**Hand-over after the visit to the robot builder**

They build industrial arms and need an AC servo motor for one joint, with a holding brake and an absolute encoder. About 10,000 a year.

**Duty.** 1.15 kW: 5.5 N m at 2,000 rpm, 16.5 N m peak, 3,000 rpm top speed. A side load of 490 N acts on the shaft 31 mm ahead of the mounting face. Bearing life 20,000 h. At crawling speed they accept 0.2 N m of cogging, peak to peak.

**Holding.** With power lost, the arm's weight must stay up: 9 N m at the shaft, also when worn. The brake must release on 24 V less 10%, when hot.

**Position.** At least 100,000 steps a turn. Whole turns must be counted through a power cut, from the arm's 3.6 V battery, and also while the harness is unplugged.

**Fit, all fixed by the arm.** Flange 130 mm square, four M8 bolts on a 145 circle, pilot 100 h7 by 4.5, two M6 jacking threads on a 150 circle. Shaft end 16 h6 by 25, its tip 41 ahead of the mounting face, with a 5 x 5 x 20 key and an M5 end thread. Apart from the shaft and the leads, nothing may stand more than 14 mm ahead of that face. Behind it there is room for 155 mm of length and 90 mm of radius, installed leads included. Flying leads end in the harness's 6-way power and 9-way signal plugs. The drive is 200 V class and sits in the cabinet.

**Surroundings.** Air to 40 °C, no fan, oil mist and dust, gear oil near the shaft. IP54. At most 7 kg.

**Cost.** 240 euro to make, tooling spread over three years.

**Our side.** We are an ordinary mid-sized motor maker: machining, presses, winding, moulding and assembly in house. Regular suppliers cover castings of all kinds, forgings, extrusions, sintered parts, sheet metal, springs, magnets, bearings, circuit boards and surface treatment.

# The design

**What the joint asks**

1. **Load cases.** 5.5 N m at 2,000 rpm (209 rad/s) is 1,150 W. Three cases size the metal: 16.5 N m of peak torque, 490 N on the shaft end, and 9 N m held without power. Heat sizes the rest, since there is no fan.

**Getting the torque into 155 mm**

2. **Permanent-magnet motor.** I take a rotor 68.6 mm across its band and 44 mm of iron. At rated torque its surface carries 5.5 / (2π × 0.0343² × 0.044) = 17 kPa, reasonable for an enclosed machine cooled by its flange and fins. An induction motor gives about half of that without a fan. It would need some 40 mm more iron, and the 141 mm body would grow to about 180.

3. **Twelve teeth, eight poles, one coil a tooth.** The coil ends stay within 9 mm of the iron; overlapping coils would need far more. The pack is 88 closed rings of 0.5 mm sheet, 114 across with a 70 bore. A needle winds through the 3.05 mm slot openings. Separate teeth would fill better, but add joints to the round bore.

4. **Winding.** Each coil has 116 turns of 0.63 wire, with four coils in parallel a phase. At 0.6 N m/A the rated current is 5.5 / 0.6 = 9.2 A, or 2.3 A a wire and 7.4 A/mm². Back voltage is 36 V per 1,000 rpm, so 108 V at top speed, which leaves the 200 V drive room.

5. **Rotor.** Eight magnets, 19 x 5 x 43.5, are bonded to flats and banded with 0.3 of glass fibre. The air gap is 0.7. Their width and R22 crown are chosen against cogging, estimated at 0.13 N m. A brass ring at each end gives metal for balancing.

**A frame that grips when hot**

6. **One casting.** Flange, fins, screw ribs and rear rim are one piece of A356. A billet of 130 x 130 x 92.5 weighs 4.2 kg, for a frame of about 0.9 kg, so the cost aim rules it out. An extruded tube needs a separate flange, another joint and another seal. Gravity die casting suits the thick junctions of ribs and flange, which a pressure casting tends to leave porous. Four slides form the outside, so the fins have draft.

7. **Stator fit.** The frame is shrunk on with 0.15 mm of interference. At 90 °C it has grown 114 × 9.5e-6 × 70 = 0.076 more than the iron. At the limits of both tolerances almost nothing is left, so a 3 mm pin keys the pack. At peak torque it takes 16.5 / 0.057 = 290 N, or 41 MPa in shear.

**Shaft and bearings**

8. **Front bearing locates, rear one floats.** Their centres are 102.5 mm apart and the load hangs 39 mm ahead. The 6204 in front sees 490 × 141.5 / 102.5 = 676 N. With a rating of 12.8 kN it lasts about 56,000 h at 2,000 rpm. The 6001 behind sees 186 N, and a wave washer preloads it to 50 N. The front one has C3 clearance, because both rings sit tight and the inner one runs warmer.

9. **C45 shaft.** At the output keyway, counting only the 13 mm circle beneath it, peak torque and side load give about 72 MPa. C45 yields above 300. The shaft turns under its load, so fatigue governs: doubled for the keyway's notch the stress is 144 MPa, and the 19 mm circlip groove at the front bearing sees 31 × 3 = 93, against some 200 that C45 endures.

10. **Shaft seal.** The lip runs at 3.1 m/s beside a warm bearing, where nitrile rubber has little margin, so it is FKM. The seal cover also clamps the front bearing.

**Holding the arm without power**

11. **Spring-applied brake.** Six springs of 83 N press a disc between two plates: 2 × 0.4 × 498 × 0.0285 = 11.4 N m. One friction face would give 5.7 N m and drop the arm. The 35 ohm coil takes 0.69 A and 16 W at 24 V. At its weakest the brake holds an estimated 10 N m, but a hanging axis is usually proved at 1.3 times its load, here 11.7 N m, so this need is missed. Stronger springs alone don't cure it. They would have to give 98 N each, or 588 × 1.1 = 647 N when 10% strong, and at the wear limit the magnet, hot and on 21.6 V, pulls only some 575 N. Before the motor is released to carry an arm, it needs a larger brake, which the model doesn't have yet. Its friction radius, magnet and coil heat have to be worked out together, within the room of the cup.

12. **The brake carries the rear bearing.** The bearing sits in the bore of the brake's steel yoke. A brake and bearing in a row would add about 10 mm, leaving 4 of the 155, and need another accurate seat. The brake sits in a cup of the die-cast rear bracket, through whose floor its heat leaves. Cup and bearing seals keep lining dust from the encoder.

**Reading the angle**

13. **Optical encoder, last on the shaft.** A glass disc gives 17 bits, 131,072 steps. A small magnet in the same hub is read on battery power to count turns. A resolver stands more heat but knows only one turn. The resin base is piloted in the rear bearing's bore, so disc and optics share one centre. The optical gap is 0.2, set with a feeler before the hub is locked.

**Leads**

14. **Low exit, forward run.** The power cable leaves by a low outlet on top, the signal cable by the rear cover. A clip holds the power cable, a tie holds the signal cable to it, and they stay within about 81 mm of the axis. Two single leads at the signal plug take a spare battery while the harness is off.

**How each family is made**

- Frame: gravity die cast, heat-treated to T6, then turned, milled, drilled and painted.
- Seal cover and rear bracket: pressure die cast in A380; thin, even walls suit it. Only seats, holes, threads and the bracket's O-ring groove are machined.
- Laminations: stamped and locked by dimples in the die. Balance rings: stamped.
- Shaft: turned, milled, hardened, ground. Brake yoke: turned and milled.
- Brake plates: stamped and ground flat. Hub: sintered, which gives its teeth without cutting. Disc: pressed from a phenolic friction compound, then faced.
- Insulators, bobbin, cover and lead outlet: moulded in PBT-GF30. Encoder base: PPS-GF40, with a machined spigot.
- Brake spacers and encoder hub: turned from bar. Brake springs: coiled. Cover gasket: die-cut foam. Outlet seal: moulded rubber. Circuit boards: etched FR4.
- Bought: bearings, seals, magnets, wire, springs for the bearing, screws, plugs and optical parts.

**Order of assembly**

1. Line, cap and wind the stator, and solder on its connection board. Press the pin into the frame, then shrink the frame on.
2. Fit the lead outlet with its cable, then the front bearing.
3. Press rings and rotor pack on the shaft, bond and band the magnets, balance, and fit the brake hub.
4. Build and test the brake, then screw it into the bracket.
5. Put the bracket on the rotor, then shim, wave washer, rear bearing and circlip.
6. Plug in the brake. Guide the rotor in from the rear, held by its bracket and by a bar in the M5 thread. Fit screws, front circlip, seal cover and sealant.
7. Fit encoder base, light board, code wheel and main board. Set the gap and store the pole angle.
8. Plug in the signal lead, close the cover, tie the cables, and press in the output key.

For service, cut the tie that joins the cables; four screws then free the cover. Slack in the leads lets cover and bracket come off before their plugs are pulled.

**Check against the brief**

| Target | Verdict |
|---|---|
| 1.15 kW, 5.5 and 16.5 N m, 3,000 rpm | to be tested; the sums agree |
| 490 N side load | met: 144 MPa in the shaft with its notch, of some 200 in fatigue |
| 20,000 h bearing life | fatigue life met: about 56,000 h at the front, more at the rear; life of the grease when hot to be tested |
| Cogging 0.2 N m | to be tested; estimate 0.13 |
| Hold 9 N m | missed for a hanging arm: 11.4 new, estimated 10 when worn, hot and with weak springs, both under the 11.7 it needs; see 11 |
| Release at 21.6 V, hot | to be tested, on the larger brake of 11; at the wear limit this one has some 575 N against 498 × 1.1 = 548 |
| 100,000 steps a turn | met: 131,072 |
| Turn count through power cuts and unplugging | to be tested; the spare battery must be connected before the plug is pulled |
| Flange, shaft end and plugs | met: 130 square, circles 145 and 150, pilot 100 h7 by 4.5; 16 h6 by 25, tip at 41, key 5 x 5 x 20, M5; 6-way and 9-way |
| 14 mm ahead of the face | met: 11.5 |
| 155 long, 90 radius | met: 141 and about 81 |
| 7 kg | to be weighed; estimate 6.1 |
| 40 °C air, IP54 | to be tested; winding estimated at 111 °C |
| 240 euro | not costed; the single frame casting, stamped packs, needle winding and sintered hub serve it; parts, labour and tooling over 30,000 motors have to be added up before release |

**Weak spots I accept, but for the first, which is open**

- At the wear limit of 0.3 mm the brake magnet has only about 5% over the strongest springs, by estimate. Every brake is tested before fitting, but at the new gap of 0.2, which doesn't settle this. The larger brake must pull with more in hand at 0.3.
- The stator fit needs close tolerances on bore and pack. At its tightest the frame wall sees up to 72,000 × 0.222 / 114 = 140 MPa, so the casting is ordered heat-treated to T6, which yields at some 185.
- The jacking threads leave 1 mm to the clipped flange corner. They are for pushing the motor off, nothing else.

design.py (build123d, millimetres) builds the pieces and their assembly, and ends with product, the parts list, where each made piece names the folder of its shop programs. Its other words: bodies: what moves as one, the first standing still; joins: how the copies of a body hold; joints: a tree, each at 0 in the pose drawn; after: joints that move first; stops: copies that meet at the end of a range; springs: their two ends; cables: drawn only; order: each copy with the way it comes from, and how far; show: about six seconds of the product at work; stands: false if it is held, hung or bolted down; mounted: what a wall, door or bench holds; part_of: the larger machine; yearly: how many are made in a year; spec: the ratings, loads, sizes and flows of such a product; drives: what moves each axis; tolerances: datums, sizes and fits that matter, by piece. Part 1 of 3:

FILE: design.py
"""AC servo motor for a robot joint: 1.15 kW, 2000 rpm, with holding brake and absolute encoder.

The pieces are built with the shaft along z. z counts to the rear, x points to the finned side and y up.
Sizes named ..._AT are depths behind the flange face.
"""

import functools
import math

from build123d import *


STOCK, FRAME_STOCK = 0.5, 1.1  # on cast faces that are machined: pressure die, gravity die
LEAD_IN = 0.5
CAST_R, FRAME_CAST_R = 0.8, 1.5  # inside corners
TAP_DRILL = {3: 2.5, 4: 3.3, 5: 4.2, 6: 5.0}
PITCH = {3: 0.5, 4: 0.7, 5: 0.8, 6: 1.0}
CLEARANCE = {2.2: 2.5, 3: 3.4, 4: 4.5, 5: 5.5}

# Flange: the 130 mm servo flange for four M8 bolts on PCD 145, here with a 100 h7 pilot
FLANGE, FLANGE_CLIP, FLANGE_T, BOLT_SEAT_T = 130, 158, 8, 10
BOLT_SEAT_ANGLES = (32.5, 51.5)
SPOT_FACE_D, SPOT_FACE_AT = 14, 9  # for the heads of the bolts
BOLT_CIRCLE, BOLT_HOLE = 145, 9
JACK_CIRCLE, JACK_ANGLE, JACK_D = 150, 37, 6
CORNER_CHAMFER, HOLE_CHAMFER = 0.7, 0.4
PILOT, PILOT_H = 100, 4.5
EDGE_HOLE_AT, EDGE_HOLE_DEPTH = 4, 6
AXIS_HEIGHT = FLANGE / 2

# Frame: flange, fins, ribs and rear rim in one casting. Pairs are the sizes at the flange and at the rear end.
FRAME_L = 88
FIN_ROOT_R, FIN_TIP_R, FIN_W, FIN_EDGE_R, FIN_FOOT_R = (61.7, 60.9), (64.8, 64), (4.8, 3.6), 0.5, 0.5
FINS, FIN_FIRST, FIN_STEP = 8, -37.5, 7.5
GUSSET_ANGLE, GUSSET_H = 60, (3, 0)  # one fin in each quarter rises toward the flange
RIB_ANGLE, RIB_W, RIB_TOP_R = 30, (11, 9.5), (71.2, 70.2)
RIM_R, RIM_T, LUG_W, LUG_Y = 64.2, 3.5, 29, 65
FRAME_SCREW_R, FRAME_SCREW_DEPTH = 66, 11
PAD_W, PAD_Y = 29, 63.8
SLIDE_ANGLE, SLIDE_PARTING = FIN_FIRST + FIN_STEP * (FINS - 1) / 2, 33  # four slides form the outside; each draws from the middle of its fins
SLIDE_DRAFT, FLANGE_DRAFT = 3, 2  # the outer flanks of the fins and the back of the flange lean, so that the slides come free
FRONT_WALL_AT, CORE_R, CORE_DRAFT = 4, 56, 1.5
HUB_D, HUB_END_AT, HUB_HOLE = 56, 17, 41
BOSS_D, BOSS_END_AT, WEB_T, WEB_END_AT = 9, 10, 3, 8
SPIGOT_D, SPIGOT_L = 115, 5.5
ORING_BORE, ORING_CORD, ORING_GROOVE = 112, 1.5, (112.7, -4.1, 2)  # the groove as (floor diameter, from, width); 23% squeeze
LEAD_HOLE, LEAD_HOLE_AT, GROMMET_BORE, GROMMET_L = 10.5, 72, 8.4, 7.5
PAD_SCREW_DEPTH = 5
PIN_D, PIN_L, PIN_AT, PIN_SUNK = 3, 8, 60, 0.2  # ISO 2338 pin that keys the stator, under the outlet's seal

# Seal cover
PLATE_D, PLATE_T, PLATE_CIRCLE, PLATE_SCREW_DEPTH = 76, 3, 65, 8.5
SEAL_BOSS_D, SEAL_BOSS_H = 41, 7
PLATE_WASHER = (7.5, 4.3, 0.7)
EJECTOR_D, EJECTOR_R, EJECTOR_DEPTH = 7, 27, 0.2
SEAL_ID, SEAL_OD, SEAL_W, SEAL_DEPTH, SEAL_BACK_D = 20, 35, 7, 7.3, 31
BEAD_R, BEAD_W, BEAD_H = 38.5, 3.2, 1
NIP = 0.15  # left under the cover, so that its spigot clamps even the narrowest bearing; 0.8 N m on the screws
PLATE_AT = PLATE_T - PILOT_H
RECESS_AT = PLATE_AT + NIP

# Bearings as (bore, outside, width, outside of the inner ring)
FRONT_BEARING, FRONT_BEARING_AT = (20, 47, 14, 28.6), 1  # 6204 C3, since both its rings sit tight and the inner one runs warmer
REAR_BEARING, REAR_BEARING_AT = (12, 28, 8, 17.1), 106.5  # 6001-2RS, whose seals shut the brake off from the encoder
FRONT_SEAT_D, REAR_SEAT_D = 46.99, 28.01  # M7 in the aluminium frame, H6 in the steel yoke
WAVE_OD, WAVE_ID, WAVE_T, WAVE_H, SHIM_T = 27, 21, 0.3, 1.5, 0.5  # the shim is picked to give the washer this working height
FRONT_SHOULDER_AT = FRONT_BEARING_AT + FRONT_BEARING[2]
WAVE_AT = REAR_BEARING_AT - WAVE_H
SHIM_AT = WAVE_AT - SHIM_T

# Shaft; its end is 16 h6 with a DIN 6885 key 5 x 5 and an M5 thread
SHAFT_D, SHAFT_OUT, COLLAR_OUT, SHAFT_TAP_DEPTH = 15.99, 41, 16, 12
KEY_W, KEY_L, KEY_DEPTH, KEY_TURN = 5, 20, 3, 100
KEYWAY_W = KEY_W - 0.03  # P9: the keys sit tight
SEAL_LAND_D, JOURNAL_FIT = 19.96, 0.005  # the journals are k5
RELIEF_W, RELIEF_DEPTH = 1.5, 0.3
SHOULDER_D, ROTOR_COLLAR_D, ROTOR_COLLAR_L, ROTOR_SEAT_D, NECK_D = 26, 33, 2, 28, 22
HUB_SEAT_D, HUB_SEAT_AT, HUB_KEY_L = 14.99, 70.7, 12
STUB_D, STUB_AT, STUB_END_AT, STUB_FLAT_R, STUB_FLAT_L, CENTRE_D = 7.99, 117, 125.5, 3.4, 5, 3
FRONT_CLIP = dict(groove=19, t=1.2, lug=4, width=2.6, hole=2, wide=4, gap=3.6)  # DIN 471 20
HUB_CLIP = dict(groove=14.3, t=1, lug=3.6, width=2.2, hole=1.7, wide=3.4, gap=3.3)  # DIN 471 15
REAR_CLIP = dict(groove=11.5, t=1, lug=3.3, width=1.8, hole=1.7, wide=3.4, gap=3.3)  # DIN 471 12
CLIP_PLAY = 0.1

# Stator: a pack of closed rings with twelve teeth, wound by a needle through the slot openings
TEETH, SHEET_T, LAYERS, STACK_AT = 12, 0.5, 88, 19.5
STATOR_D, STATOR_BORE, SHRINK_FIT = 114, 70, 0.15  # the frame grows 0.076 more than the pack at 90 C; the pin backs up the grip that is left
RIM_TOLERANCE = 0.055  # either way, on the pack's diameter
YOKE_X, SLOT_R, SLOT_CORNER_R, TOOTH_W, TOOTH_FOOT_X, TIP_ANGLE, TIP_T = 50.4, 51.5, 0.5, 9.5, 37, 12.5, 1
NOTCH_W, NOTCH_DEPTH = PIN_D + 0.05, 1.7
DIMPLE_D, DIMPLE_H, STATOR_DIMPLE_R = 2, 0.25, 46  # they lock the sheets to packs in the die
STACK_L = LAYERS * SHEET_T
STACK_MID = STACK_AT + STACK_L / 2
LINER_T, LINER_OUT = 0.25, 2
CAP_H, CAP_WALL, CAP_EDGE_R, CAP_DRAFT, CAP_RING_R, CAP_RING_H = 3, 1.5, 1, 0.6, (51.8, 53.3), 8
CHEEK_OUT, CHEEK_R, CHEEK_W = 9, 35.3, 13
PEG_R, PEG_D, PEG_L = 52, 2, 2.5  # they locate the end insulators on the pack
PEG_SLOT_L, PEG_SLOT_W = 2.8, 2.2  # radial: their flanks centre and clock an insulator, however much it has shrunk
COIL_X, COIL_BUILDS = (37.25, 49.9), (3.2, 4.4, 5, 5)  # they leave a lane of 2.8 for the needle
COIL_END_D, COIL_END_X, COIL_END_Y = 0.63, 47, 4
BOARD_T, RING_BOARD_R, RING_BOARD_AT = 1.6, (36.5, 50.5), STACK_AT + STACK_L + CHEEK_OUT
COIL_HOLE, PHASE_HOLE, PHASE_R, PHASE_ANGLES = 1, 1.7, 46.5, (45, 135, 15)

# Rotor: eight surface magnets under a band
# Their width, 0.72 of a pole, and their crown bring the cogging down to 0.13 N m from peak to peak.
POLES, ROTOR_FLAT_R, MAGNET_R, MAGNET_W, CROWN_R, BAND_T = 8, 29, 34, 19, 22, 0.3
MAGNET_L = STACK_L - 0.5
ROTOR_CORNER_R, KNURL_FIT, WINDOW_D, WINDOW_R, ROTOR_DIMPLE_R = 31, 0.06, 7, 21.5, 26
BALANCE_D, BALANCE_T = 66, 1.52

# Rear bracket: a thin flange behind the frame's rim, and a cup that holds the brake and walls it off from the encoder
BRACKET_R, BRACKET_T, EAR_R = 63.9, 2.5, 4.2
SPIGOT_WALL, FLOOR_AT, FLOOR_T = 3, 112.5, 3
CUP_R, CUP_DRAFT, CUP_EDGE_R, CUP_BORE_R, CUP_BORE_DRAFT = 41.5, 1, 2, 39.8, 1.8
CHANNEL_ANGLE, CHANNEL_ON_R, CHANNEL_R, CHANNEL_BORE_R = 68.5, 40.5, 5.2, 3.4  # for the brake's leads
COVER_SCREW_R, COVER_SCREW_DEPTH, COVER_BOSS_H = 53.5, 5.5, SPIGOT_L
EARTH_R, EARTH_ANGLE, EARTH_BOSS_H = 48, 285, 3.5
INLINE_SIZE, INLINE_PITCH, INLINE_R, INLINE_ANGLE = (5.6, 3.7, 12.5), 2, 47.5, 15

# Brake: 10 N m at least, from six springs of 83 N on two faces at R28.5, with a static friction of 0.4
# Hot and on 21.6 V the magnet pulls 780 N across the new gap, and still beats the springs when the linings have worn it to 0.3.
BRAKE_D, BRAKE_SCREW_R, AIR_GAP = 77, 35, 0.2
FIXED_D, FIXED_T, FIXED_HOLE, COUNTERSINK_D, ARMATURE_T, ARMATURE_HOLE, NOTCH_PLAY = 82, 3, 36, 6.8, 4.5, 23, 0.12
DISC_D, DISC_T, LINING_ID, LINING_H, LINING_STOCK = 62, 4, 52, 0.4, 0.2
SPLINES, SPLINE_ROOT_R, SPLINE_TIP_R, SPLINE_W, SPLINE_PLAY, SPLINE_LEAD, BRAKE_HUB_L = 12, 12, 14.5, 3.6, 0.07, 0.8, 12.6
HUB_BORE, HUB_KEYWAY_R = 15, 9.8
SPACER_D, SPACER_HOLE, SPACER_L = 7, 3.2, DISC_T + ARMATURE_T + AIR_GAP  # ground to suit the measured disc and armature
SPACER_SEAT_D, SPACER_SEAT_DEPTH, SPACER_SPIGOT_L, SPACER_FIT = 5, 2.5, 2.2, 0.03
YOKE_L, YOKE_BORE, YOKE_BOSS_D, YOKE_BOSS_L, GROOVE_R, GROOVE_DEPTH = 24, 17, 34, 5, (22.5, 31.5), 19
FIXED_SCREW_DEPTH, BRAKE_SCREW_DEPTH = 9.5, 8.5
SPRINGS, SPRING_R, POCKET_D, POCKET_DEPTH = 6, 16.25, 7.5, 13
SPRING_D, SPRING_WIRE, SPRING_COILS, SPRING_FREE, SPRING_L = 7, 1.2, 6, 17.8, POCKET_DEPTH + AIR_GAP
BOBBIN_L, BOBBIN_T, BOBBIN_PLAY, BOBBIN_SLOT = GROOVE_DEPTH - 0.4, 0.95, 0.2, 1.5
BRAKE_LEAD_HOLE, YOKE_LEAD_Z, YOKE_SLIT, LEAD_SLEEVE = 4.2, 5, 3.2, (4, 3, 7.5)
YOKE_AT = FLOOR_AT - YOKE_L
DISC_AT = YOKE_AT - SPACER_L
FIXED_AT = DISC_AT - FIXED_T
ARMATURE_AT = DISC_AT + DISC_T

# Encoder, on a resin base that stands clear of the bracket on three bosses
BASE_BOSS_D, BASE_BOSS_H, BASE_SCREW_R, BASE_SCREW_ANGLE = 7, 2.5, 24, 50
BASE_AT = FLOOR_AT + FLOOR_T + BASE_BOSS_H
BASE_D, BASE_T, BASE_H, BASE_HOLE, BASE_SPIGOT_D, BASE_SPIGOT_L, BASE_STOCK = 60, 2.5, 13, 24, 27.94, 2.5, 0.25
CLOCK_D, CLOCK_L, CLOCK_ANGLE, PEG_PLAY = 3, 4.5, 110, 0.08
POST_R, POST_D, POST_ANGLE, POST_HOLE, POST_HOLE_DEPTH, POST_CORE_D = 26.3, 4.8, 30, 1.75, 6, 2.2
WING_T, BOARD_PEG_D, BOARD_PEG_OFF = 2.4, 2, 5.5
ENCODER_TURN, OPTICS_ANGLE, TRACK_R = 120, 210, 17
LIGHT_T, LIGHT_FROM_X, LIGHT_W, LIGHT_R, LIGHT_SCREW, LIGHT_BOSS_H = 0.8, 13, 20, 26.6, (20, 7), 1.5
LED_D, LED_H, LED_HOLE = 4.7, 5.2, 0.8  # TO-46 can with lens
HEADER_X, HEADER_PITCH, HEADER_HOLE, HEADER_WINDOW, PIN_SOCKET_H = 24, 2.54, 1, 5, 4.3
DETECTOR_W, DETECTOR_H, GRATING_T, OPTICAL_GAP = 6, 2.2, 0.5, 0.2
CODE_D, CODE_HOLE, CODE_T = 42, 18, 1
CODE_HUB_D, CODE_HUB_BORE, CODE_SEAT_Z, CODE_SPIGOT_D, CODE_SPIGOT_L, SET_SCREW_Z = 22, 8, 7, 17.8, 2, 3.1
TURN_MAGNET, TURN_POCKET_D, TURN_SENSOR_R = (12, 8, 3), 12.2, 5
MAIN_BOARD_AT = BASE_AT + BASE_H
CODE_AT = MAIN_BOARD_AT - DETECTOR_H - GRATING_T - OPTICAL_GAP - CODE_T
CODE_HUB_AT = CODE_AT - CODE_SEAT_Z
SOCKET_Y, SOCKET_PINS, SOCKET_PITCH, SOCKET_HOLE, SOCKET_H, SOCKET_L = 16, 6, 2, 0.75, 4.8, 7.6

# Cover, with its sizes at the flange
GASKET_T, GASKET_FITTED, GASKET_R, STAND_OFF_D = 1.5, 1, 58.8, 6  # closed-cell foam, squeezed by a third
COVER_AT, COVER_END_AT = FRAME_L + BRACKET_T + GASKET_FITTED, 141
COVER_R, COVER_WALL, COVER_DRAFT, COVER_EDGE_R = 43.9, 2, 1, 3
COVER_FLANGE_R, COVER_FLANGE_T = 59, 2.5
HUMP_W, HUMP_Y, HUMP_CORNER_R = 45.8, 45.9, 7.9
BUSH_AT, BUSH_HOLE, BUSH_FLATS, BUSH_HEAD_T, BUSH_TAIL = 128, 12, 10.8, 6.4, 9.6
BUSH_Y = HUMP_Y - (BUSH_AT - COVER_AT) * math.tan(math.radians(COVER_DRAFT))

# Lead outlet, cable clip, cables
POWER_D, SIGNAL_D = 7.4, 6
OUTLET_AT, OUTLET_W, OUTLET_L, OUTLET_H, OUTLET_WALL, OUTLET_BEVEL = 68, 27, 20, 10, 1.8, 3
OUTLET_SCREW, OUTLET_STEP_H, OUTLET_STEP = (10.3, 6.8), 3, 6.4
OUTLET_SEAL_T, SQUEEZE, OUTLET_FOOT = 1, 0.2, 5.8
OUTLET_RISE = OUTLET_SEAL_T - SQUEEZE
COLLAR_R, COLLAR_L, COLLAR_BORE, CLAMP_RIB_T, POWER_RISE = 4.7, 6, POWER_D - 0.3, 1.5, 5.1
CLIP_AT, CLIP_X, CLIP_W, CLIP_T, CLIP_FOOT_T = 43, 10, 7.5, 1.2, 3.5
CLIP_BORE = POWER_D - 0.6  # clip and collar squeeze the sheath, and together hold some 150 N
TIE_AT, TIE_APART = 50, 7.8
LOOP_CENTRE, LOOP_R, LOOP_TILT, LOOP_TWIST, LOOP_TIES = (-3, 96, 130.5), 44, (-7, 4), 1.5, (71, 310)
STRAND_OFFSET = {POWER_D: 3.8, SIGNAL_D: 5.7}
PLUG_PITCH, PLUG_L, SMALL_PITCH, SMALL_PLUG_L = 6.35, 28, 4.14, 24

UP = (Align.CENTER, Align.CENTER, Align.MIN)
DOWN = (Align.CENTER, Align.CENTER, Align.MAX)


def slope(degrees):
    return math.tan(math.radians(degrees))


def polar(radius, degrees):
    return radius * math.cos(math.radians(degrees)), radius * math.sin(math.radians(degrees))


def pattern(radius, count, first=0):
    return [polar(radius, first + 360 * k / count) for k in range(count)]


def either_side(angle, x, y):
    """The points (x, y) and (x, -y), turned by angle."""
    return [tuple(Vector(x, side * y).rotate(Axis.Z, angle))[:2] for side in (1, -1)]


BOLTS = pattern(BOLT_CIRCLE / 2, 4, 45)
JACKS = pattern(JACK_CIRCLE / 2, 2, JACK_ANGLE)
PLATE_SCREWS = pattern(PLATE_CIRCLE / 2, 4, 45)
FRAME_SCREWS = pattern(FRAME_SCREW_R, 4, RIB_ANGLE)
COVER_SCREWS = pattern(COVER_SCREW_R, 4, 45)
SPACERS = pattern(BRAKE_SCREW_R, 3)
BRAKE_SCREWS = pattern(BRAKE_SCREW_R, 3, 60)
SPRING_SEATS = pattern(SPRING_R, SPRINGS)
BASE_SCREWS = pattern(BASE_SCREW_R, 3, BASE_SCREW_ANGLE)
BASE_BOSSES = pattern(BASE_SCREW_R, 3, BASE_SCREW_ANGLE + ENCODER_TURN)
CLOCK_HOLE = polar(BASE_SCREW_R, CLOCK_ANGLE + ENCODER_TURN)
POSTS = pattern(POST_R, 3, POST_ANGLE)
BOARD_PEGS = [either_side(POST_ANGLE + turn, POST_R, BOARD_PEG_OFF)[1] for turn in (0, 120)]
EARTH_SCREW = polar(EARTH_R, EARTH_ANGLE)
STATOR_DIMPLES = pattern(STATOR_DIMPLE_R, TEETH)
STATOR_PEGS = pattern(PEG_R, 3)
ROTOR_DIMPLES = pattern(ROTOR_DIMPLE_R, 4, 180 / POLES)
OUTLET_SCREWS = [(side * OUTLET_SCREW[0], OUTLET_AT + side * OUTLET_SCREW[1]) for side in (1, -1)]
PAD_SCREWS = [*OUTLET_SCREWS, (CLIP_X, CLIP_AT)]
LIGHT_SCREWS = either_side(OPTICS_ANGLE, *LIGHT_SCREW)
HEADER_PINS = either_side(OPTICS_ANGLE, HEADER_X, HEADER_PITCH / 2)
LED_PINS = either_side(OPTICS_ANGLE, TRACK_R, HEADER_PITCH / 2)
SOCKET_HOLES = [(((SOCKET_PINS - 1) / 2 - k) * SOCKET_PITCH, SOCKET_Y) for k in range(SOCKET_PINS)]
COIL_ENDS = [either_side(360 * k / TEETH, COIL_END_X, COIL_END_Y) for k in range(TEETH)]
PHASE_PADS = [polar(PHASE_R, angle) for angle in PHASE_ANGLES]


def half_section(*points):
    """A closed outline of (radius, z), to be revolved about z. A third number rounds that corner."""
    with BuildSketch(Plane.XZ) as outline:
        with BuildLine():
            Polyline(*[point[:2] for point in points], close=True)
        make_face()
        for r, z, radius in [point for point in points if len(point) == 3]:
            fillet(outline.vertices().sort_by_distance((r, z))[0], radius)
    return outline.sketch


def groove_section(floor, start, width):
    return half_section((floor / 2, start), (floor / 2 + 2, start), (floor / 2 + 2, start + width), (floor / 2, start + width))


def drill_depth(size, depth):
    return round(depth + 1.6 * PITCH[size], 1)


@functools.cache
def blind_thread(size, depth):
    """The room of a tapped hole that runs from z = 0 to +z, with the drill's point."""
    core, deep = TAP_DRILL[size] / 2, drill_depth(size, depth)
    with BuildPart() as room:
        revolve(half_section((0, -1), (size / 2, -1), (size / 2, depth), (core, depth), (core, deep), (0, deep + core / slope(59))), Axis.Z)
    return room.part


def blended(outline, radius):
    """The outline with its inside corners rounded; a negative radius rounds the outside ones."""
    rim = outline.face().outer_wire().offset_2d(radius).offset_2d(-radius)
    face = Face(rim)
    return Sketch([face if face.normal_at().Z > 0 else -face])


def toothed(root_r, teeth, edge_r, foot_r):
    """A circle with flat-topped teeth (angle, width, top radius, lean of each flank), rounded at their edges and feet."""
    teeth, flanks = sorted(teeth), []
    with BuildSketch() as outline:
        with BuildLine():
            for angle, width, top, leans in teeth:
                sides = []
                for way, lean in zip((-1, 1), leans):
                    down, out = Vector(-1, 0).rotate(Axis.Z, -lean), Vector(0, 1).rotate(Axis.Z, -lean)
                    corner, cut = Vector(top, width / 2), edge_r * slope(45 - lean / 2)
                    beside = corner + out * foot_r
                    run = -beside.dot(down) - math.sqrt((root_r + foot_r) ** 2 - beside.dot(out) ** 2)
                    side = [(beside + down * run) * (root_r / (root_r + foot_r)), corner + down * run, corner + down * cut, corner - Vector(0, cut)]
                    p = [Vector(point.X, way * point.Y).rotate(Axis.Z, angle) for point in side]
                    RadiusArc(p[0], p[1], -way * foot_r)
                    Line(p[1], p[2])
                    RadiusArc(p[2], p[3], way * edge_r)
                    sides.append(p)
                Line(sides[0][3], sides[1][3])
                flanks.append((sides[0][0], sides[1][0]))
            for (_, start), (end, _) in zip(flanks, flanks[1:] + flanks[:1]):
                RadiusArc(start, end, -root_r)
        make_face()
    return outline.sketch


# ---------------------------------------------------------------- housing


def leans(angle):
    """How far the two flanks of a fin at this angle lean, to have draft along their slide."""
    off = (angle - SLIDE_ANGLE + 45) % 90 - 45
    return max(SLIDE_DRAFT - off, 0), max(SLIDE_DRAFT + off, 0)


def fin(angle, end):
    """A gusset goes on up between the flanks of a plain fin."""
    rise, (right, left) = GUSSET_H[end] * (angle % 90 == GUSSET_ANGLE), leans(angle)
    turn = math.degrees(rise * (slope(right) - slope(left)) / 2 / (FIN_TIP_R[end] + rise))
    return angle + turn, FIN_W[end] - rise * (slope(right) + slope(left)), FIN_TIP_R[end] + rise, (right + turn, left - turn)


def finned_outline(end):
    """At the flange (0) or at the rear end (1)."""
    angles = [quarter + FIN_FIRST + k * FIN_STEP for quarter in range(0, 360, 90) for k in range(FINS)]
    fins = [fin(angle, end) for angle in angles if abs(angle - 90) > FIN_STEP]  # the pad stands in for the top three
    ribs = [(quarter + RIB_ANGLE, RIB_W[end], RIB_TOP_R[end], (0, 0)) for quarter in range(0, 360, 90)]
    return toothed(FIN_ROOT_R[end], fins + ribs, FIN_EDGE_R, FIN_FOOT_R)


def pad_outline(width, top):
    """A flat on top of the frame, with flanks that its slide can leave."""
    foot = CORE_R + 1
    spread = (top - foot) * slope(max(leans(90)))
    with BuildSketch() as outline:
        Polygon((width / 2 + spread, foot), (width / 2, top), (-width / 2, top), (-width / 2 - spread, foot), align=None)
        fillet(outline.vertices().group_by(Axis.Y)[-1], CAST_R)
    return outline.sketch


def flange_back(thickness, radius):
    """The flange as a disc that has this thickness at this radius, and thins toward its corners for the slides."""
    inner, outer = CORE_R - 1, FLANGE_CLIP / 2 + 1
    back = [(r, thickness + (radius - r) * slope(FLANGE_DRAFT)) for r in (outer, inner)]
    return half_section((inner, -FRAME_STOCK), (outer, -FRAME_STOCK), *back)


CAST_END, CAST_NOSE = FRAME_L + FRAME_STOCK, -PILOT_H - FRAME_STOCK
FLOOR_R = CORE_R - (CAST_END - FRONT_WALL_AT) * slope(CORE_DRAFT)


@functools.cache
def frame_room():
    """The room for the stator, less bearing hub, screw bosses and webs."""
    with BuildPart() as room:
        core = half_section((0, FRONT_BEARING_AT), (HUB_HOLE / 2 - 0.7, FRONT_BEARING_AT, FRAME_CAST_R), (HUB_HOLE / 2, HUB_END_AT),
                            (HUB_D / 2 - 0.4, HUB_END_AT, FRAME_CAST_R), (HUB_D / 2, FRONT_WALL_AT, FRAME_CAST_R),
                            (FLOOR_R, FRONT_WALL_AT, 2 * FRAME_CAST_R), (CORE_R, CAST_END), (0, CAST_END))
        revolve(core, Axis.Z)
        with BuildSketch(Plane.XY.offset(FRONT_WALL_AT - 1)):
            with PolarLocations(HUB_D / 2 - 2, 8):
                Rectangle(CORE_R + 3 - HUB_D / 2, WEB_T + 0.4, align=(Align.MIN, Align.CENTER))
        extrude(amount=WEB_END_AT - FRONT_WALL_AT + 1, taper=3, mode=Mode.SUBTRACT)
        with Locations(*[(x, y, FRONT_WALL_AT - 1) for x, y in PLATE_SCREWS]):
            Cone(BOSS_D / 2 + 1.6, BOSS_D / 2 + 1.2, BOSS_END_AT - FRONT_WALL_AT + 1, align=UP, mode=Mode.SUBTRACT)
    return room.part


def rear_rim():
    """Closes the grooves between the fins, and carries a lug behind the pad."""
    face = [(r, FRAME_L - RIM_T - (RIM_R - r) * slope(SLIDE_DRAFT)) for r in (RIM_R + 5, 0)]
    start = face[-1][1] - 1
    with BuildPart() as rim:
        with BuildSketch(Plane.XY.offset(start)):
            Circle(RIM_R)
            add(pad_outline(LUG_W, LUG_Y))
        extrude(amount=CAST_END - start)
        revolve(half_section((0, start), (RIM_R + 5, start), *face), Axis.Z, mode=Mode.SUBTRACT)
    return rim.part


@functools.cache
def frame_casting():
    """Closed at the front, where the riser stands."""
    pilot, start = PILOT / 2 + FRAME_STOCK, FLANGE_T - 0.2
    with BuildPart() as frame:
        revolve(flange_back(FLANGE_T, BOLT_CIRCLE / 2), Axis.Z)
        for quarter in range(0, 360, 90):  # thicker seats for the bolts
            revolve(flange_back(BOLT_SEAT_T, FLANGE_CLIP / 2).rotate(Axis.Z, quarter + BOLT_SEAT_ANGLES[0]), Axis.Z, BOLT_SEAT_ANGLES[1] - BOLT_SEAT_ANGLES[0])
        with BuildSketch(Plane.XY.offset(-FRAME_STOCK)):
            Rectangle(FLANGE, FLANGE)
            Circle(FLANGE_CLIP / 2, mode=Mode.INTERSECT)
        extrude(amount=2 * BOLT_SEAT_T, mode=Mode.INTERSECT)
        loft([Plane.XY.offset(z) * finned_outline(end) for end, z in enumerate((start, CAST_END))], ruled=True)
        extrude(Plane.XY.offset(start) * pad_outline(PAD_W, PAD_Y), amount=FRAME_L - RIM_T / 2 - start)
        add(rear_rim())
        revolve(half_section((0, FLANGE_T), (CORE_R + 1, FLANGE_T), (CORE_R + 1, -FRAME_STOCK), (pilot + 0.3, -FRAME_STOCK, FRAME_CAST_R), (pilot, CAST_NOSE),
                             (0, CAST_NOSE)), Axis.Z)
        add(frame_room(), mode=Mode.SUBTRACT)
    return frame.part


# Turned faces of the frame as (radius, z), each from the outside in
PILOT_CUT = [(PILOT / 2 - 0.3, -PILOT_H), (PILOT / 2, 0.3 - PILOT_H), (PILOT / 2, 0), (FLANGE_CLIP / 2 - CORNER_CHAMFER, 0),
             (FLANGE_CLIP / 2 + 1, CORNER_CHAMFER + 1)]
FRONT_BORE_CUT = [(PLATE_D / 2 + 0.6, -PILOT_H), (PLATE_D / 2 + 0.3, 0.3 - PILOT_H), (PLATE_D / 2 + 0.3, RECESS_AT), (FRONT_SEAT_D / 2 + LEAD_IN, RECESS_AT),
                  (FRONT_SEAT_D / 2, RECESS_AT + LEAD_IN), (FRONT_SEAT_D / 2, FRONT_SHOULDER_AT), (HUB_HOLE / 2 - 1, FRONT_SHOULDER_AT)]
STATOR_BORE_CUT = [(SPIGOT_D / 2 + LEAD_IN, FRAME_L), (SPIGOT_D / 2, FRAME_L - 2 * LEAD_IN), (SPIGOT_D / 2, FRAME_L - SPIGOT_L - 0.5),
                   (STATOR_D / 2, FRAME_L - SPIGOT_L - 1.5), (STATOR_D / 2, STACK_AT), (STATOR_D / 2 - 3, STACK_AT)]


def make_frame():
    with BuildPart() as frame:
        add(frame_casting())
        split(bisect_by=Plane.XY.offset(-PILOT_H), keep=Keep.TOP)
        revolve(half_section(*PILOT_CUT, (FLANGE_CLIP / 2 + 1, -PILOT_H)), Axis.Z, mode=Mode.SUBTRACT)
        revolve(half_section(*FRONT_BORE_CUT, (0, FRONT_SHOULDER_AT), (0, -PILOT_H)), Axis.Z, mode=Mode.SUBTRACT)
        revolve(half_section(*STATOR_BORE_CUT, (STATOR_D / 2 - 3, FRAME_L)), Axis.Z, mode=Mode.SUBTRACT)
        split(bisect_by=Plane.XY.offset(FRAME_L), keep=Keep.BOTTOM)
        with Locations(*[(x, y, SPOT_FACE_AT) for x, y in BOLTS]):
            Cylinder(SPOT_FACE_D / 2, 2 * FRAME_STOCK, align=UP, mode=Mode.SUBTRACT)
        for places, d in ((BOLTS, BOLT_HOLE), (JACKS, JACK_D)):
            with Locations(*places):
                Cylinder(d / 2, 2 * BOLT_SEAT_T + 2, mode=Mode.SUBTRACT)
                Cone(d / 2 + HOLE_CHAMFER, d / 2, HOLE_CHAMFER, align=UP, mode=Mode.SUBTRACT)
        with Locations(*[(x, y, RECESS_AT) for x, y in PLATE_SCREWS]):
            add(blind_thread(4, PLATE_SCREW_DEPTH), mode=Mode.SUBTRACT)
        with Locations(*[Location((x, y, FRAME_L), (180, 0, 0)) for x, y in FRAME_SCREWS]):
            add(blind_thread(4, FRAME_SCREW_DEPTH), mode=Mode.SUBTRACT)
        with Locations(*[Location((x, PAD_Y, z), (90, 0, 0)) for x, z in PAD_SCREWS]):
            add(blind_thread(3, PAD_SCREW_DEPTH), mode=Mode.SUBTRACT)
        for depth, d in ((LEAD_HOLE_AT, LEAD_HOLE), (PIN_AT, PIN_D)):
            with Locations(Location((0, PAD_Y, depth), (90, 0, 0))):
                Cylinder(d / 2, 20, mode=Mode.SUBTRACT)
        with Locations(Location((FLANGE / 2, 0, EDGE_HOLE_AT), (0, -90, 0))):
            add(blind_thread(3, EDGE_HOLE_DEPTH), mode=Mode.SUBTRACT)
            Cone(2.1, 1.5, 0.6, align=UP, mode=Mode.SUBTRACT)
    return frame.part


SEAL_FACE_Z = -PLATE_T - SEAL_BOSS_H
PLATE_SPIGOT_R, PLATE_SPIGOT_L = FRONT_SEAT_D / 2 - 0.02, FRONT_BEARING_AT - PLATE_AT
SEAL_BORE_CUT = [(SEAL_OD / 2 + 0.3, SEAL_FACE_Z), (SEAL_OD / 2, SEAL_FACE_Z + 0.8), (SEAL_OD / 2, SEAL_FACE_Z + SEAL_DEPTH),
                 (SEAL_BACK_D / 2 - 0.5, SEAL_FACE_Z + SEAL_DEPTH)]
PLATE_SEAT_CUT = [(PLATE_SPIGOT_R - 0.3, PLATE_SPIGOT_L), (PLATE_SPIGOT_R, PLATE_SPIGOT_L - 0.3), (PLATE_SPIGOT_R, 0), (PLATE_D / 2 + 1, 0)]


@functools.cache
def seal_cover_casting():
    boss, step = SEAL_BOSS_D / 2, SEAL_FACE_Z + SEAL_DEPTH - STOCK
    with BuildPart() as cover:
        revolve(half_section((SEAL_OD / 2 - 0.35, SEAL_FACE_Z), (boss - 0.3, SEAL_FACE_Z, CAST_R), (boss, -PLATE_T, CAST_R), (PLATE_D / 2 - 0.1, -PLATE_T),
                             (PLATE_D / 2, STOCK), (PLATE_SPIGOT_R + STOCK + 0.1, STOCK, CAST_R), (PLATE_SPIGOT_R + STOCK, PLATE_SPIGOT_L + STOCK),
                             (HUB_HOLE / 2 + 0.2, PLATE_SPIGOT_L + STOCK), (HUB_HOLE / 2, 0, CAST_R), (SEAL_BACK_D / 2, 0),
                             (SEAL_BACK_D / 2 + 0.15, step), (SEAL_OD / 2 - 0.7, step, CAST_R)), Axis.Z)
        with Locations(*[(x, y, -PLATE_T) for x, y in pattern(EJECTOR_R, 4)]):
            Cylinder(EJECTOR_D / 2, EJECTOR_DEPTH, align=UP, mode=Mode.SUBTRACT)
        with Locations(*[(x, y, -PLATE_T) for x, y in PLATE_SCREWS]):
            Cone(CLEARANCE[4] / 2 + 0.15, CLEARANCE[4] / 2, PLATE_T + STOCK, align=UP, mode=Mode.SUBTRACT)
    return cover.part


def make_seal_cover():
    with BuildPart() as cover:
        add(seal_cover_casting())
        revolve(half_section(*SEAL_BORE_CUT, (SEAL_BACK_D / 2 - 0.5, SEAL_FACE_Z)), Axis.Z, mode=Mode.SUBTRACT)
        revolve(half_section(*PLATE_SEAT_CUT, (PLATE_D / 2 + 1, PLATE_SPIGOT_L)), Axis.Z, mode=Mode.SUBTRACT)
        split(bisect_by=Plane.XY.offset(PLATE_SPIGOT_L), keep=Keep.BOTTOM)
    return cover.part


FLOOR_Z, BASE_SEAT_Z = FLOOR_AT - FRAME_L, BASE_AT - FRAME_L
BRACKET_SPIGOT_R, EAR_TOP_R = SPIGOT_D / 2 - 0.02, FRAME_SCREW_R + EAR_R
BRACKET_SEAT_CUT = [(BRACKET_SPIGOT_R - LEAD_IN, -SPIGOT_L), (BRACKET_SPIGOT_R, LEAD_IN - SPIGOT_L), (BRACKET_SPIGOT_R, 0), (EAR_TOP_R + 2, 0)]
BRAKE_SEAT_CUT = [(BRAKE_D / 2 + 0.3, FLOOR_Z - 2), (BRAKE_D / 2 + 0.3, FLOOR_Z), (YOKE_BOSS_D / 2 + LEAD_IN, FLOOR_Z), (YOKE_BOSS_D / 2, FLOOR_Z + LEAD_IN),
                  (YOKE_BOSS_D / 2, FLOOR_Z + FLOOR_T + 0.5)]


def cup(radius, channel_r, start, end, draft, edge_r):
    with BuildSketch() as outline:
        Circle(radius)
        with PolarLocations(CHANNEL_ON_R, 1, CHANNEL_ANGLE):
            Circle(channel_r)
    with BuildPart() as body:
        extrude(Plane.XY.offset(start) * blended(outline.sketch, 1.5), amount=end - start, taper=draft)
        fillet(body.faces().sort_by(Axis.Z)[-1].edges(), edge_r)
    return body.part


@functools.cache
def brake_room():
    with BuildPart() as room:
        add(cup(CUP_BORE_R, CHANNEL_BORE_R, -STOCK, FLOOR_Z - STOCK, CUP_BORE_DRAFT, CAST_R))
        with Locations((0, 0, FLOOR_Z - STOCK)):
            Cone(YOKE_BOSS_D / 2 - 0.35, YOKE_BOSS_D / 2 - 0.7, FLOOR_T + STOCK, align=UP)
    return room.part


@functools.cache
def bracket_casting():
    ring = BRACKET_SPIGOT_R - SPIGOT_WALL
    with BuildPart() as bracket:
        with BuildSketch(mode=Mode.PRIVATE) as flange:
            Circle(BRACKET_R)
            with Locations(*FRAME_SCREWS):
                Circle(EAR_R)
        extrude(Plane.XY.offset(-STOCK) * blended(flange.sketch, 1.5), amount=BRACKET_T + STOCK, taper=2)
        add(cup(CUP_R, CHANNEL_R, BRACKET_T, FLOOR_Z + FLOOR_T, CUP_DRAFT, CUP_EDGE_R))
        fillet(bracket.faces().filter_by(Plane.XY).sort_by(Axis.Z)[1].inner_wires()[0].edges(), 0.5)
        revolve(half_section((ring - 2, 0), (ring - 2, -STOCK), (ring, -STOCK, CAST_R), (ring + 0.2, -SPIGOT_L), (BRACKET_SPIGOT_R + 0.4, -SPIGOT_L),
                             (BRACKET_SPIGOT_R + 0.6, -STOCK, CAST_R), (BRACKET_R - 2, -STOCK), (BRACKET_R - 2, 0)), Axis.Z)
        for places, d, high in (([EARTH_SCREW], BOSS_D, EARTH_BOSS_H), (COVER_SCREWS, 6.5, COVER_BOSS_H)):
            with Locations(*[(x, y, -STOCK) for x, y in places]):
                Cone(d / 2, d / 2 + 0.3, high - STOCK, align=DOWN)
        with Locations(*[(x, y, FLOOR_Z + FLOOR_T) for x, y in BASE_BOSSES]):
            Cone(BASE_BOSS_D / 2 + 0.3, BASE_BOSS_D / 2, BASE_BOSS_H + STOCK, align=UP)
        add(brake_room(), mode=Mode.SUBTRACT)
    return bracket.part


def make_rear_bracket():
    with BuildPart() as bracket:
        add(bracket_casting())
        revolve(half_section(*BRACKET_SEAT_CUT, (EAR_TOP_R + 2, -SPIGOT_L)), Axis.Z, mode=Mode.SUBTRACT)
        revolve(groove_section(*ORING_GROOVE), Axis.Z, mode=Mode.SUBTRACT)
        revolve(half_section(*BRAKE_SEAT_CUT, (0, BRAKE_SEAT_CUT[-1][1]), (0, BRAKE_SEAT_CUT[0][1])), Axis.Z, mode=Mode.SUBTRACT)
        split(bisect_by=Plane.XY.offset(BASE_SEAT_Z), keep=Keep.BOTTOM)
        for places, d, z in ((FRAME_SCREWS, CLEARANCE[4], 0), ([EARTH_SCREW], 4, 0), (BRAKE_SCREWS, CLEARANCE[4], FLOOR_Z), (BASE_BOSSES, 3, FLOOR_Z),
                             ([CLOCK_HOLE], CLOCK_D, FLOOR_Z)):
            with Locations(*[(x, y, z) for x, y in places]):
                Cylinder(d / 2, 12, mode=Mode.SUBTRACT)
        with Locations(*[Location((x, y, BRACKET_T), (180, 0, 0)) for x, y in COVER_SCREWS]):
            add(blind_thread(3, COVER_SCREW_DEPTH), mode=Mode.SUBTRACT)
    return bracket.part


def cover_outline(inset):
    with BuildSketch() as outline:
        Circle(COVER_R - inset)
        with Locations((0, HUMP_Y - inset)):
            RectangleRounded(HUMP_W - 2 * inset, 30, HUMP_CORNER_R - inset, align=(Align.CENTER, Align.MAX))
    return blended(outline.sketch, 4 + inset)


def cover_flange(radius, hole):
    with BuildSketch() as flange:
        Circle(radius)
        with Locations(*COVER_SCREWS):
            Circle(hole / 2, mode=Mode.SUBTRACT)
    return flange.sketch


def cover_cup(inset):
    with BuildPart() as body:
        extrude(cover_outline(inset), amount=COVER_END_AT - COVER_AT - inset, taper=COVER_DRAFT)
        fillet(body.faces().sort_by(Axis.Z)[-1].edges(), COVER_EDGE_R - inset)
    return body.part


BUSH_SEAT = Location((0, BUSH_Y, BUSH_AT - COVER_AT), (COVER_DRAFT - 90, 0, 0))


def bush_hole(reach=5):
    with BuildPart() as hole:
        with BuildSketch(Plane(BUSH_SEAT).offset(-COVER_WALL - 0.5)):
            Circle(BUSH_HOLE / 2)
            Rectangle(BUSH_HOLE, BUSH_FLATS, mode=Mode.INTERSECT)
        extrude(amount=reach, dir=(0, 1, 0))
    return hole.part


def make_cover():
    with BuildPart() as cover:
        extrude(cover_flange(COVER_FLANGE_R, CLEARANCE[3]), amount=COVER_FLANGE_T)
        with Locations(*COVER_SCREWS):  # the screws clamp through these stand-offs
            Cone(STAND_OFF_D / 2 - 0.1, STAND_OFF_D / 2, GASKET_FITTED, align=DOWN)
            Cylinder(CLEARANCE[3] / 2, GASKET_FITTED, align=DOWN, mode=Mode.SUBTRACT)
        add(cover_cup(0))
        add(cover_cup(COVER_WALL), mode=Mode.SUBTRACT)
        add(bush_hole(), mode=Mode.SUBTRACT)
    return cover.part


def make_cover_gasket():
    with BuildPart() as gasket:
        extrude(cover_flange(GASKET_R, STAND_OFF_D + 0.5), amount=GASKET_T)
        extrude(cover_outline(COVER_WALL - 0.3), amount=GASKET_T, mode=Mode.SUBTRACT)
    return gasket.part


# The outlet and its seal stand on z = 0, and the cable leaves toward +y.
OUTLET_HOLES = [(side * OUTLET_SCREW[0], -side * OUTLET_SCREW[1]) for side in (1, -1)]
OUTLET_CORNERS = [(side * OUTLET_W / 2, -side * OUTLET_L / 2) for side in (1, -1)]


def outlet_outline(inset):
    with BuildSketch() as outline:
        Rectangle(OUTLET_W - 2 * inset, OUTLET_L - 2 * inset)
        with Locations(*OUTLET_CORNERS):
            RectangleRounded(2 * (OUTLET_STEP + inset), 2 * (OUTLET_STEP + inset), 2 + inset, mode=Mode.SUBTRACT)
    return outline.sketch


def outlet_hood(inset):
    top, side, bevel = OUTLET_H - inset, OUTLET_W / 2 - inset, OUTLET_BEVEL - 0.6 * inset
    with BuildPart() as hood:
        extrude(outlet_outline(inset), amount=top, taper=1)
        with BuildSketch(Plane.XZ):
            Polygon((side + 1, 0), (side + 1, top - bevel - 1), (side - bevel - 1, top + 1), (bevel + 1 - side, top + 1), (-side - 1, top - bevel - 1),
                    (-side - 1, 0), align=None)
        extrude(amount=OUTLET_L, both=True, mode=Mode.INTERSECT)
    return hood.part


def outlet_room():
    """Inside the hood, less the rib that clamps the inner end of the collar."""
    with BuildPart() as room:
        add(outlet_hood(OUTLET_WALL))
        with BuildSketch(Plane.XY.offset(OUTLET_H)):
            with Locations((0, OUTLET_L / 2 - COLLAR_L)):
                Rectangle(OUTLET_W, CLAMP_RIB_T, align=(Align.CENTER, Align.MIN))
        extrude(amount=-OUTLET_H, taper=1, mode=Mode.SUBTRACT)
    return room.part


def collar_outline(centre, radius):
    """The arch in which the seal's collar sits, across the outlet's front."""
    with BuildSketch(Plane.XZ.offset(-OUTLET_L / 2)) as arch:
        with BuildLine():
            Polyline((radius, centre), (radius + 0.1, 0), (-radius - 0.1, 0), (-radius, centre))
            ThreePointArc((-radius, centre), (0, centre + radius), (radius, centre))
        make_face()
    return arch.sketch


def outlet_arch():
    with BuildPart() as arch:
        extrude(collar_outline(POWER_RISE - OUTLET_RISE, COLLAR_R - SQUEEZE), amount=COLLAR_L, both=True)
    return arch.part


def make_lead_outlet():
    with BuildPart() as outlet:
        with BuildSketch():
            RectangleRounded(OUTLET_W + 0.2, OUTLET_L + 0.2, 0.5)
        extrude(amount=OUTLET_STEP_H, taper=1)
        add(outlet_hood(0))
        add(outlet_room(), mode=Mode.SUBTRACT)
        add(outlet_arch(), mode=Mode.SUBTRACT)
        with BuildSketch():  # feet, which set the squeeze of the seal
            with Locations(*[(x - math.copysign(OUTLET_FOOT / 2, x), y - math.copysign(OUTLET_FOOT / 2, y)) for x, y in OUTLET_CORNERS]):
                RectangleRounded(OUTLET_FOOT, OUTLET_FOOT, 0.8)
        extrude(amount=-OUTLET_RISE, taper=2)
        with Locations(*OUTLET_HOLES):
            Cylinder(CLEARANCE[3] / 2, 2 * OUTLET_STEP_H, mode=Mode.SUBTRACT)
    return outlet.part


def grommet_bore():
    with BuildPart() as bore:
        with Locations((0, OUTLET_AT - LEAD_HOLE_AT, OUTLET_SEAL_T)):
            Cone(GROMMET_BORE / 2, GROMMET_BORE / 2 + 0.15, GROMMET_L + OUTLET_SEAL_T, align=DOWN)
    return bore.part

def make_outlet_seal():
    with BuildPart() as seal:
        with BuildSketch():
            RectangleRounded(OUTLET_W, OUTLET_L, 0.5)
            with Locations(*OUTLET_CORNERS):
                RectangleRounded(2 * (OUTLET_FOOT + 0.2), 2 * (OUTLET_FOOT + 0.2), 1, mode=Mode.SUBTRACT)
        extrude(amount=OUTLET_SEAL_T)
        with Locations((0, OUTLET_AT - LEAD_HOLE_AT)):  # lines the hole in the frame
            Cone(LEAD_HOLE / 2 - 0.15, LEAD_HOLE / 2, GROMMET_L, align=DOWN)
        add(grommet_bore(), mode=Mode.SUBTRACT)
        extrude(collar_outline(POWER_RISE, COLLAR_R), amount=COLLAR_L, dir=(0, -1, 0))
        with Locations(Location((0, OUTLET_L / 2, POWER_RISE), (90, 0, 0))):
            Cylinder(COLLAR_BORE / 2, COLLAR_L, align=UP, mode=Mode.SUBTRACT)
    return seal.part


# ---------------------------------------------------------------- stator


def interlocked(sheet, dimples):
    """The sheet with half-sheared dimples, whose pegs enter the pits of the next one."""
    with BuildPart() as lamination:
        add(sheet)
        with Locations(*dimples):
            Cylinder(DIMPLE_D / 2, SHEET_T + DIMPLE_H, align=UP)
            Cylinder(DIMPLE_D / 2, DIMPLE_H, align=UP, mode=Mode.SUBTRACT)
    return lamination.part


def slot_outline():
    """The slot that lies on the x axis, open to the bore."""
    tip_x, tip_y = polar(STATOR_BORE / 2, TIP_ANGLE)
    flank = [(tip_x - 1, tip_y), (tip_x + TIP_T, tip_y), (TOOTH_FOOT_X, TOOTH_W / 2), (YOKE_X, TOOTH_W / 2), (YOKE_X, math.sqrt(SLOT_R**2 - YOKE_X**2))]
    side = [tuple(Vector(point).rotate(Axis.Z, -180 / TEETH))[:2] for point in flank]
    with BuildSketch() as slot:
        Polygon(*side, *[(x, -y) for x, y in side[::-1]], align=None)
        corners = slot.vertices().group_by(Axis.Y)
        fillet(corners[0] + corners[-1], SLOT_CORNER_R)
    return slot.sketch


def slotted_ring(outside_r, bore_r):
    with BuildSketch() as ring:
        Circle(outside_r)
        Circle(bore_r, mode=Mode.SUBTRACT)
        with PolarLocations(0, TEETH, 180 / TEETH):
            add(slot_outline(), mode=Mode.SUBTRACT)
    return ring.sketch


def stator_sheet():
    rim = (STATOR_D + SHRINK_FIT) / 2
    with BuildPart() as sheet:
        with BuildSketch():
            add(slotted_ring(rim, STATOR_BORE / 2))
            with PolarLocations(PEG_R, len(STATOR_PEGS)):
                SlotOverall(PEG_SLOT_L, PEG_SLOT_W, mode=Mode.SUBTRACT)
            with Locations((0, rim)):  # for the pin
                Rectangle(NOTCH_W, 2 * NOTCH_DEPTH, mode=Mode.SUBTRACT)
        extrude(amount=SHEET_T)
    return sheet.part


def make_stator_lamination():
    return interlocked(stator_sheet(), STATOR_DIMPLES)


def make_slot_liner():
    """Cut from the roll and creased by the machine that pushes it in. Its cuffs stand out of the pack at both ends."""
    with BuildPart() as liner:
        with BuildSketch():
            add(slot_outline())
            add(offset(slot_outline(), -LINER_T, kind=Kind.INTERSECTION, mode=Mode.PRIVATE), mode=Mode.SUBTRACT)
            Circle(STATOR_BORE / 2 + TIP_T + 0.2, mode=Mode.SUBTRACT)
        extrude(amount=STACK_L / 2 + LINER_OUT, both=True)
    return liner.part


def cap_pockets():
    """They keep the walls even, and take the pegs of the last sheet's dimples."""
    with BuildPart() as pockets:
        with BuildSketch():
            with PolarLocations((TOOTH_FOOT_X + YOKE_X) / 2, TEETH):
                RectangleRounded(YOKE_X - TOOTH_FOOT_X - CAP_WALL, TOOTH_W - 2 * CAP_WALL, 1)
        extrude(amount=CAP_H - CAP_WALL, taper=2)
    return pockets.part


def make_end_insulator():
    """Lies on an end of the pack, at z = 0. The wire runs over a cap on each tooth, between its cheek and the outer ring."""
    inner, outer = CAP_RING_R
    with BuildPart() as rounding:  # of the edges that the wire bends round
        with BuildSketch(Plane.YZ.offset(TOOTH_FOOT_X)):
            with Locations((0, CAP_H)):
                Rectangle(TOOTH_W + 2, 2 * CAP_EDGE_R)
            RectangleRounded(TOOTH_W, 2 * CAP_H, CAP_EDGE_R, mode=Mode.SUBTRACT)
        extrude(amount=YOKE_X - TOOTH_FOOT_X)
    with BuildPart() as insulator:
        extrude(slotted_ring(outer, CHEEK_R), amount=CAP_H)
        with PolarLocations(0, TEETH):
            add(rounding.part, mode=Mode.SUBTRACT)
        with BuildSketch(Plane.XY.offset(CAP_H)):
            with PolarLocations(TOOTH_FOOT_X, TEETH):
                Rectangle(TOOTH_FOOT_X - CHEEK_R + 2, CHEEK_W, align=(Align.MAX, Align.CENTER))
            add(slotted_ring(outer, CHEEK_R), mode=Mode.INTERSECT)
        extrude(amount=CHEEK_OUT - CAP_H, taper=CAP_DRAFT)
        lean = (CAP_RING_H - CAP_H) * slope(CAP_DRAFT)
        revolve(half_section((inner, CAP_H), (outer, CAP_H), (outer - lean, CAP_RING_H), (inner + lean, CAP_RING_H)), Axis.Z)
        add(cap_pockets(), mode=Mode.SUBTRACT)
        with Locations(*STATOR_PEGS):
            Cylinder(PEG_D / 2, PEG_L, align=DOWN)
        chamfer(insulator.edges().group_by(Axis.Z)[0], 0.3)
    return insulator.part


def make_stator_coil():
    """116 turns of 0.63 mm wire, 0.7 over its enamel, in steps that have room for 122. The motor gives 36 V at 1000 rpm and 0.6 N m/A."""
    step, inside = (COIL_X[1] - COIL_X[0]) / len(COIL_BUILDS), (TOOTH_W + 2 * LINER_T, STACK_L + 2 * CAP_H)
    with BuildPart() as coil:
        for k, build in enumerate(COIL_BUILDS):
            with BuildSketch(Plane.YZ.offset(COIL_X[0] + k * step)):
                RectangleRounded(inside[0] + 2 * build, inside[1] + 2 * build, CAP_EDGE_R + build)
                RectangleRounded(*inside, CAP_EDGE_R, mode=Mode.SUBTRACT)
            extrude(amount=step)
        with Locations(*[(x, y, STACK_L / 2 + 2 * CAP_H) for x, y in COIL_ENDS[0]]):
            Cylinder(COIL_END_D / 2, CHEEK_OUT - 2 * CAP_H + BOARD_T + 1, align=UP)
    return coil.part


def make_connection_board():
    with BuildPart() as board:
        with BuildSketch():
            Circle(RING_BOARD_R[1])
            Circle(RING_BOARD_R[0], mode=Mode.SUBTRACT)
            with Locations(*[end for ends in COIL_ENDS for end in ends]):
                Circle(COIL_HOLE / 2, mode=Mode.SUBTRACT)
            with Locations(*PHASE_PADS):
                Circle(PHASE_HOLE / 2, mode=Mode.SUBTRACT)
        extrude(amount=BOARD_T)
    return board.part


# ---------------------------------------------------------------- rotor

CORE_FROM, CORE_TO = STACK_AT - BALANCE_T, STACK_AT + STACK_L + BALANCE_T
MAGNET_AT = STACK_MID - MAGNET_L / 2
HUB_CLIP_AT, REAR_CLIP_AT = HUB_SEAT_AT + BRAKE_HUB_L, REAR_BEARING_AT + REAR_BEARING[2]
HUB_KEY_AT = HUB_SEAT_AT + BRAKE_HUB_L / 2
FRONT_JOURNAL_D, REAR_JOURNAL_D = FRONT_BEARING[0] + JOURNAL_FIT, REAR_BEARING[0] + JOURNAL_FIT
# The shaft's steps as (diameter, from, to, chamfer as (radial, along)), from each end to the rotor's collar
FRONT_STEPS = [(SHAFT_D, -SHAFT_OUT, -COLLAR_OUT, (0.8, 0.8)), (SEAL_LAND_D, -COLLAR_OUT, FRONT_BEARING_AT - 0.5, (0.6, 1.5)),
               (FRONT_JOURNAL_D, FRONT_BEARING_AT - 0.5, FRONT_SHOULDER_AT, (0, 0)), (SHOULDER_D, FRONT_SHOULDER_AT, CORE_FROM - ROTOR_COLLAR_L, (0.3, 0.3)),
               (ROTOR_COLLAR_D, CORE_FROM - ROTOR_COLLAR_L, CORE_FROM, (0.5, 0.5))]
REAR_STEPS = [(STUB_D, STUB_END_AT, STUB_AT, (0.5, 0.5)), (REAR_JOURNAL_D, STUB_AT, REAR_BEARING_AT, (0.3, 0.5)),
              (HUB_SEAT_D, REAR_BEARING_AT, HUB_SEAT_AT, (0.3, 0.5)), (NECK_D, HUB_SEAT_AT, CORE_TO + 1.5, (0.3, 0.3)),
              (ROTOR_SEAT_D, CORE_TO + 1.5, CORE_FROM, (0.4, 1.2))]
# Grooves as (floor diameter, from, width): grinding reliefs and circlip seats
FRONT_GROOVES = [(SHAFT_D - 2 * RELIEF_DEPTH, -COLLAR_OUT - RELIEF_W, RELIEF_W),
                 (FRONT_CLIP["groove"], FRONT_BEARING_AT - FRONT_CLIP["t"] - CLIP_PLAY, FRONT_CLIP["t"] + CLIP_PLAY),
                 (FRONT_JOURNAL_D - 2 * RELIEF_DEPTH, FRONT_SHOULDER_AT - RELIEF_W, RELIEF_W)]
REAR_GROOVES = [(STUB_D - 2 * RELIEF_DEPTH, STUB_AT, RELIEF_W), (REAR_CLIP["groove"], REAR_CLIP_AT, REAR_CLIP["t"] + CLIP_PLAY),
                (REAR_JOURNAL_D - 2 * RELIEF_DEPTH, REAR_BEARING_AT, RELIEF_W), (HUB_CLIP["groove"], HUB_CLIP_AT, HUB_CLIP["t"] + CLIP_PLAY)]


def stepped(steps):
    """(radius, z) along a row of chamfered steps."""
    points = []
    for d, start, end, (radial, along) in steps:
        points += [(d / 2 - radial, start)] * (radial > 0) + [(d / 2, start + math.copysign(along, end - start)), (d / 2, end)]
    return points


def make_shaft():
    with BuildPart() as shaft:
        revolve(half_section((0, -SHAFT_OUT), *stepped(FRONT_STEPS), *stepped(REAR_STEPS)[::-1], (0, STUB_END_AT)), Axis.Z)
        for groove in FRONT_GROOVES + REAR_GROOVES:
            revolve(groove_section(*groove), Axis.Z, mode=Mode.SUBTRACT)
        for d, middle, length in ((SHAFT_D, -SHAFT_OUT, 2 * KEY_L + KEYWAY_W), (HUB_SEAT_D, HUB_KEY_AT, HUB_KEY_L)):
            with BuildSketch(Plane.YZ.offset(d / 2 - KEY_DEPTH)):
                with Locations((0, middle)):
                    SlotOverall(length, KEYWAY_W, rotation=90)
            extrude(amount=KEY_DEPTH, mode=Mode.SUBTRACT)
        with Locations((0, 0, -SHAFT_OUT)):
            add(blind_thread(5, SHAFT_TAP_DEPTH), mode=Mode.SUBTRACT)
            Cone(3.1, 2.5, 0.6, align=UP, mode=Mode.SUBTRACT)
        with Locations((STUB_FLAT_R, 0, STUB_END_AT)):  # for the encoder hub's set screw
            Box(STUB_D, STUB_D, STUB_FLAT_L, align=(Align.MIN, Align.CENTER, Align.MAX), mode=Mode.SUBTRACT)
        with Locations(Location((0, 0, STUB_END_AT), (180, 0, 0))):
            Cone(CENTRE_D / 2, 0, CENTRE_D / 2, align=UP, mode=Mode.SUBTRACT)
    return shaft.part


def rotor_sheet():
    with BuildPart() as sheet:
        with BuildSketch():
            Circle(ROTOR_CORNER_R)
            with PolarLocations(ROTOR_FLAT_R, POLES):  # seats, with ribs left between the magnets
                Rectangle(10, MAGNET_W + 0.25, align=(Align.MIN, Align.CENTER), mode=Mode.SUBTRACT)
            with PolarLocations(WINDOW_R, POLES):
                Circle(WINDOW_D / 2, mode=Mode.SUBTRACT)
            Circle((ROTOR_SEAT_D - KNURL_FIT) / 2, mode=Mode.SUBTRACT)
        extrude(amount=SHEET_T)
    return sheet.part


def make_rotor_lamination():
    return interlocked(rotor_sheet(), ROTOR_DIMPLES)


def make_balance_ring():
    with BuildPart() as ring:
        with BuildSketch():
            Circle(BALANCE_D / 2)
            Circle((ROTOR_SEAT_D - KNURL_FIT) / 2, mode=Mode.SUBTRACT)
            with Locations(*ROTOR_DIMPLES):  # room for the last sheet's pegs
                Circle(DIMPLE_D / 2 + 0.25, mode=Mode.SUBTRACT)
        extrude(amount=BALANCE_T)
    return ring.part


def make_rotor_magnet():
    with BuildPart() as magnet:
        with BuildSketch():
            with Locations((ROTOR_FLAT_R, 0)):
                Rectangle(10, MAGNET_W, align=(Align.MIN, Align.CENTER))
            with Locations((MAGNET_R - CROWN_R, 0)):
                Circle(CROWN_R, mode=Mode.INTERSECT)
        extrude(amount=MAGNET_L)
    return magnet.part


def make_ring(outside, inside, length):
    with BuildPart() as ring:
        with BuildSketch():
            Circle(outside / 2)
            Circle(inside / 2, mode=Mode.SUBTRACT)
        extrude(amount=length)
    return ring.part


def make_magnet_band():
    """Wound tight, it follows the crowns and runs straight between them."""
    with BuildPart() as band:
        for radius, mode in ((CROWN_R + BAND_T, Mode.ADD), (CROWN_R, Mode.SUBTRACT)):
            with BuildSketch():
                RegularPolygon(MAGNET_R - CROWN_R, POLES)
                offset(amount=radius)
            extrude(amount=MAGNET_L, mode=mode)
    return band.part
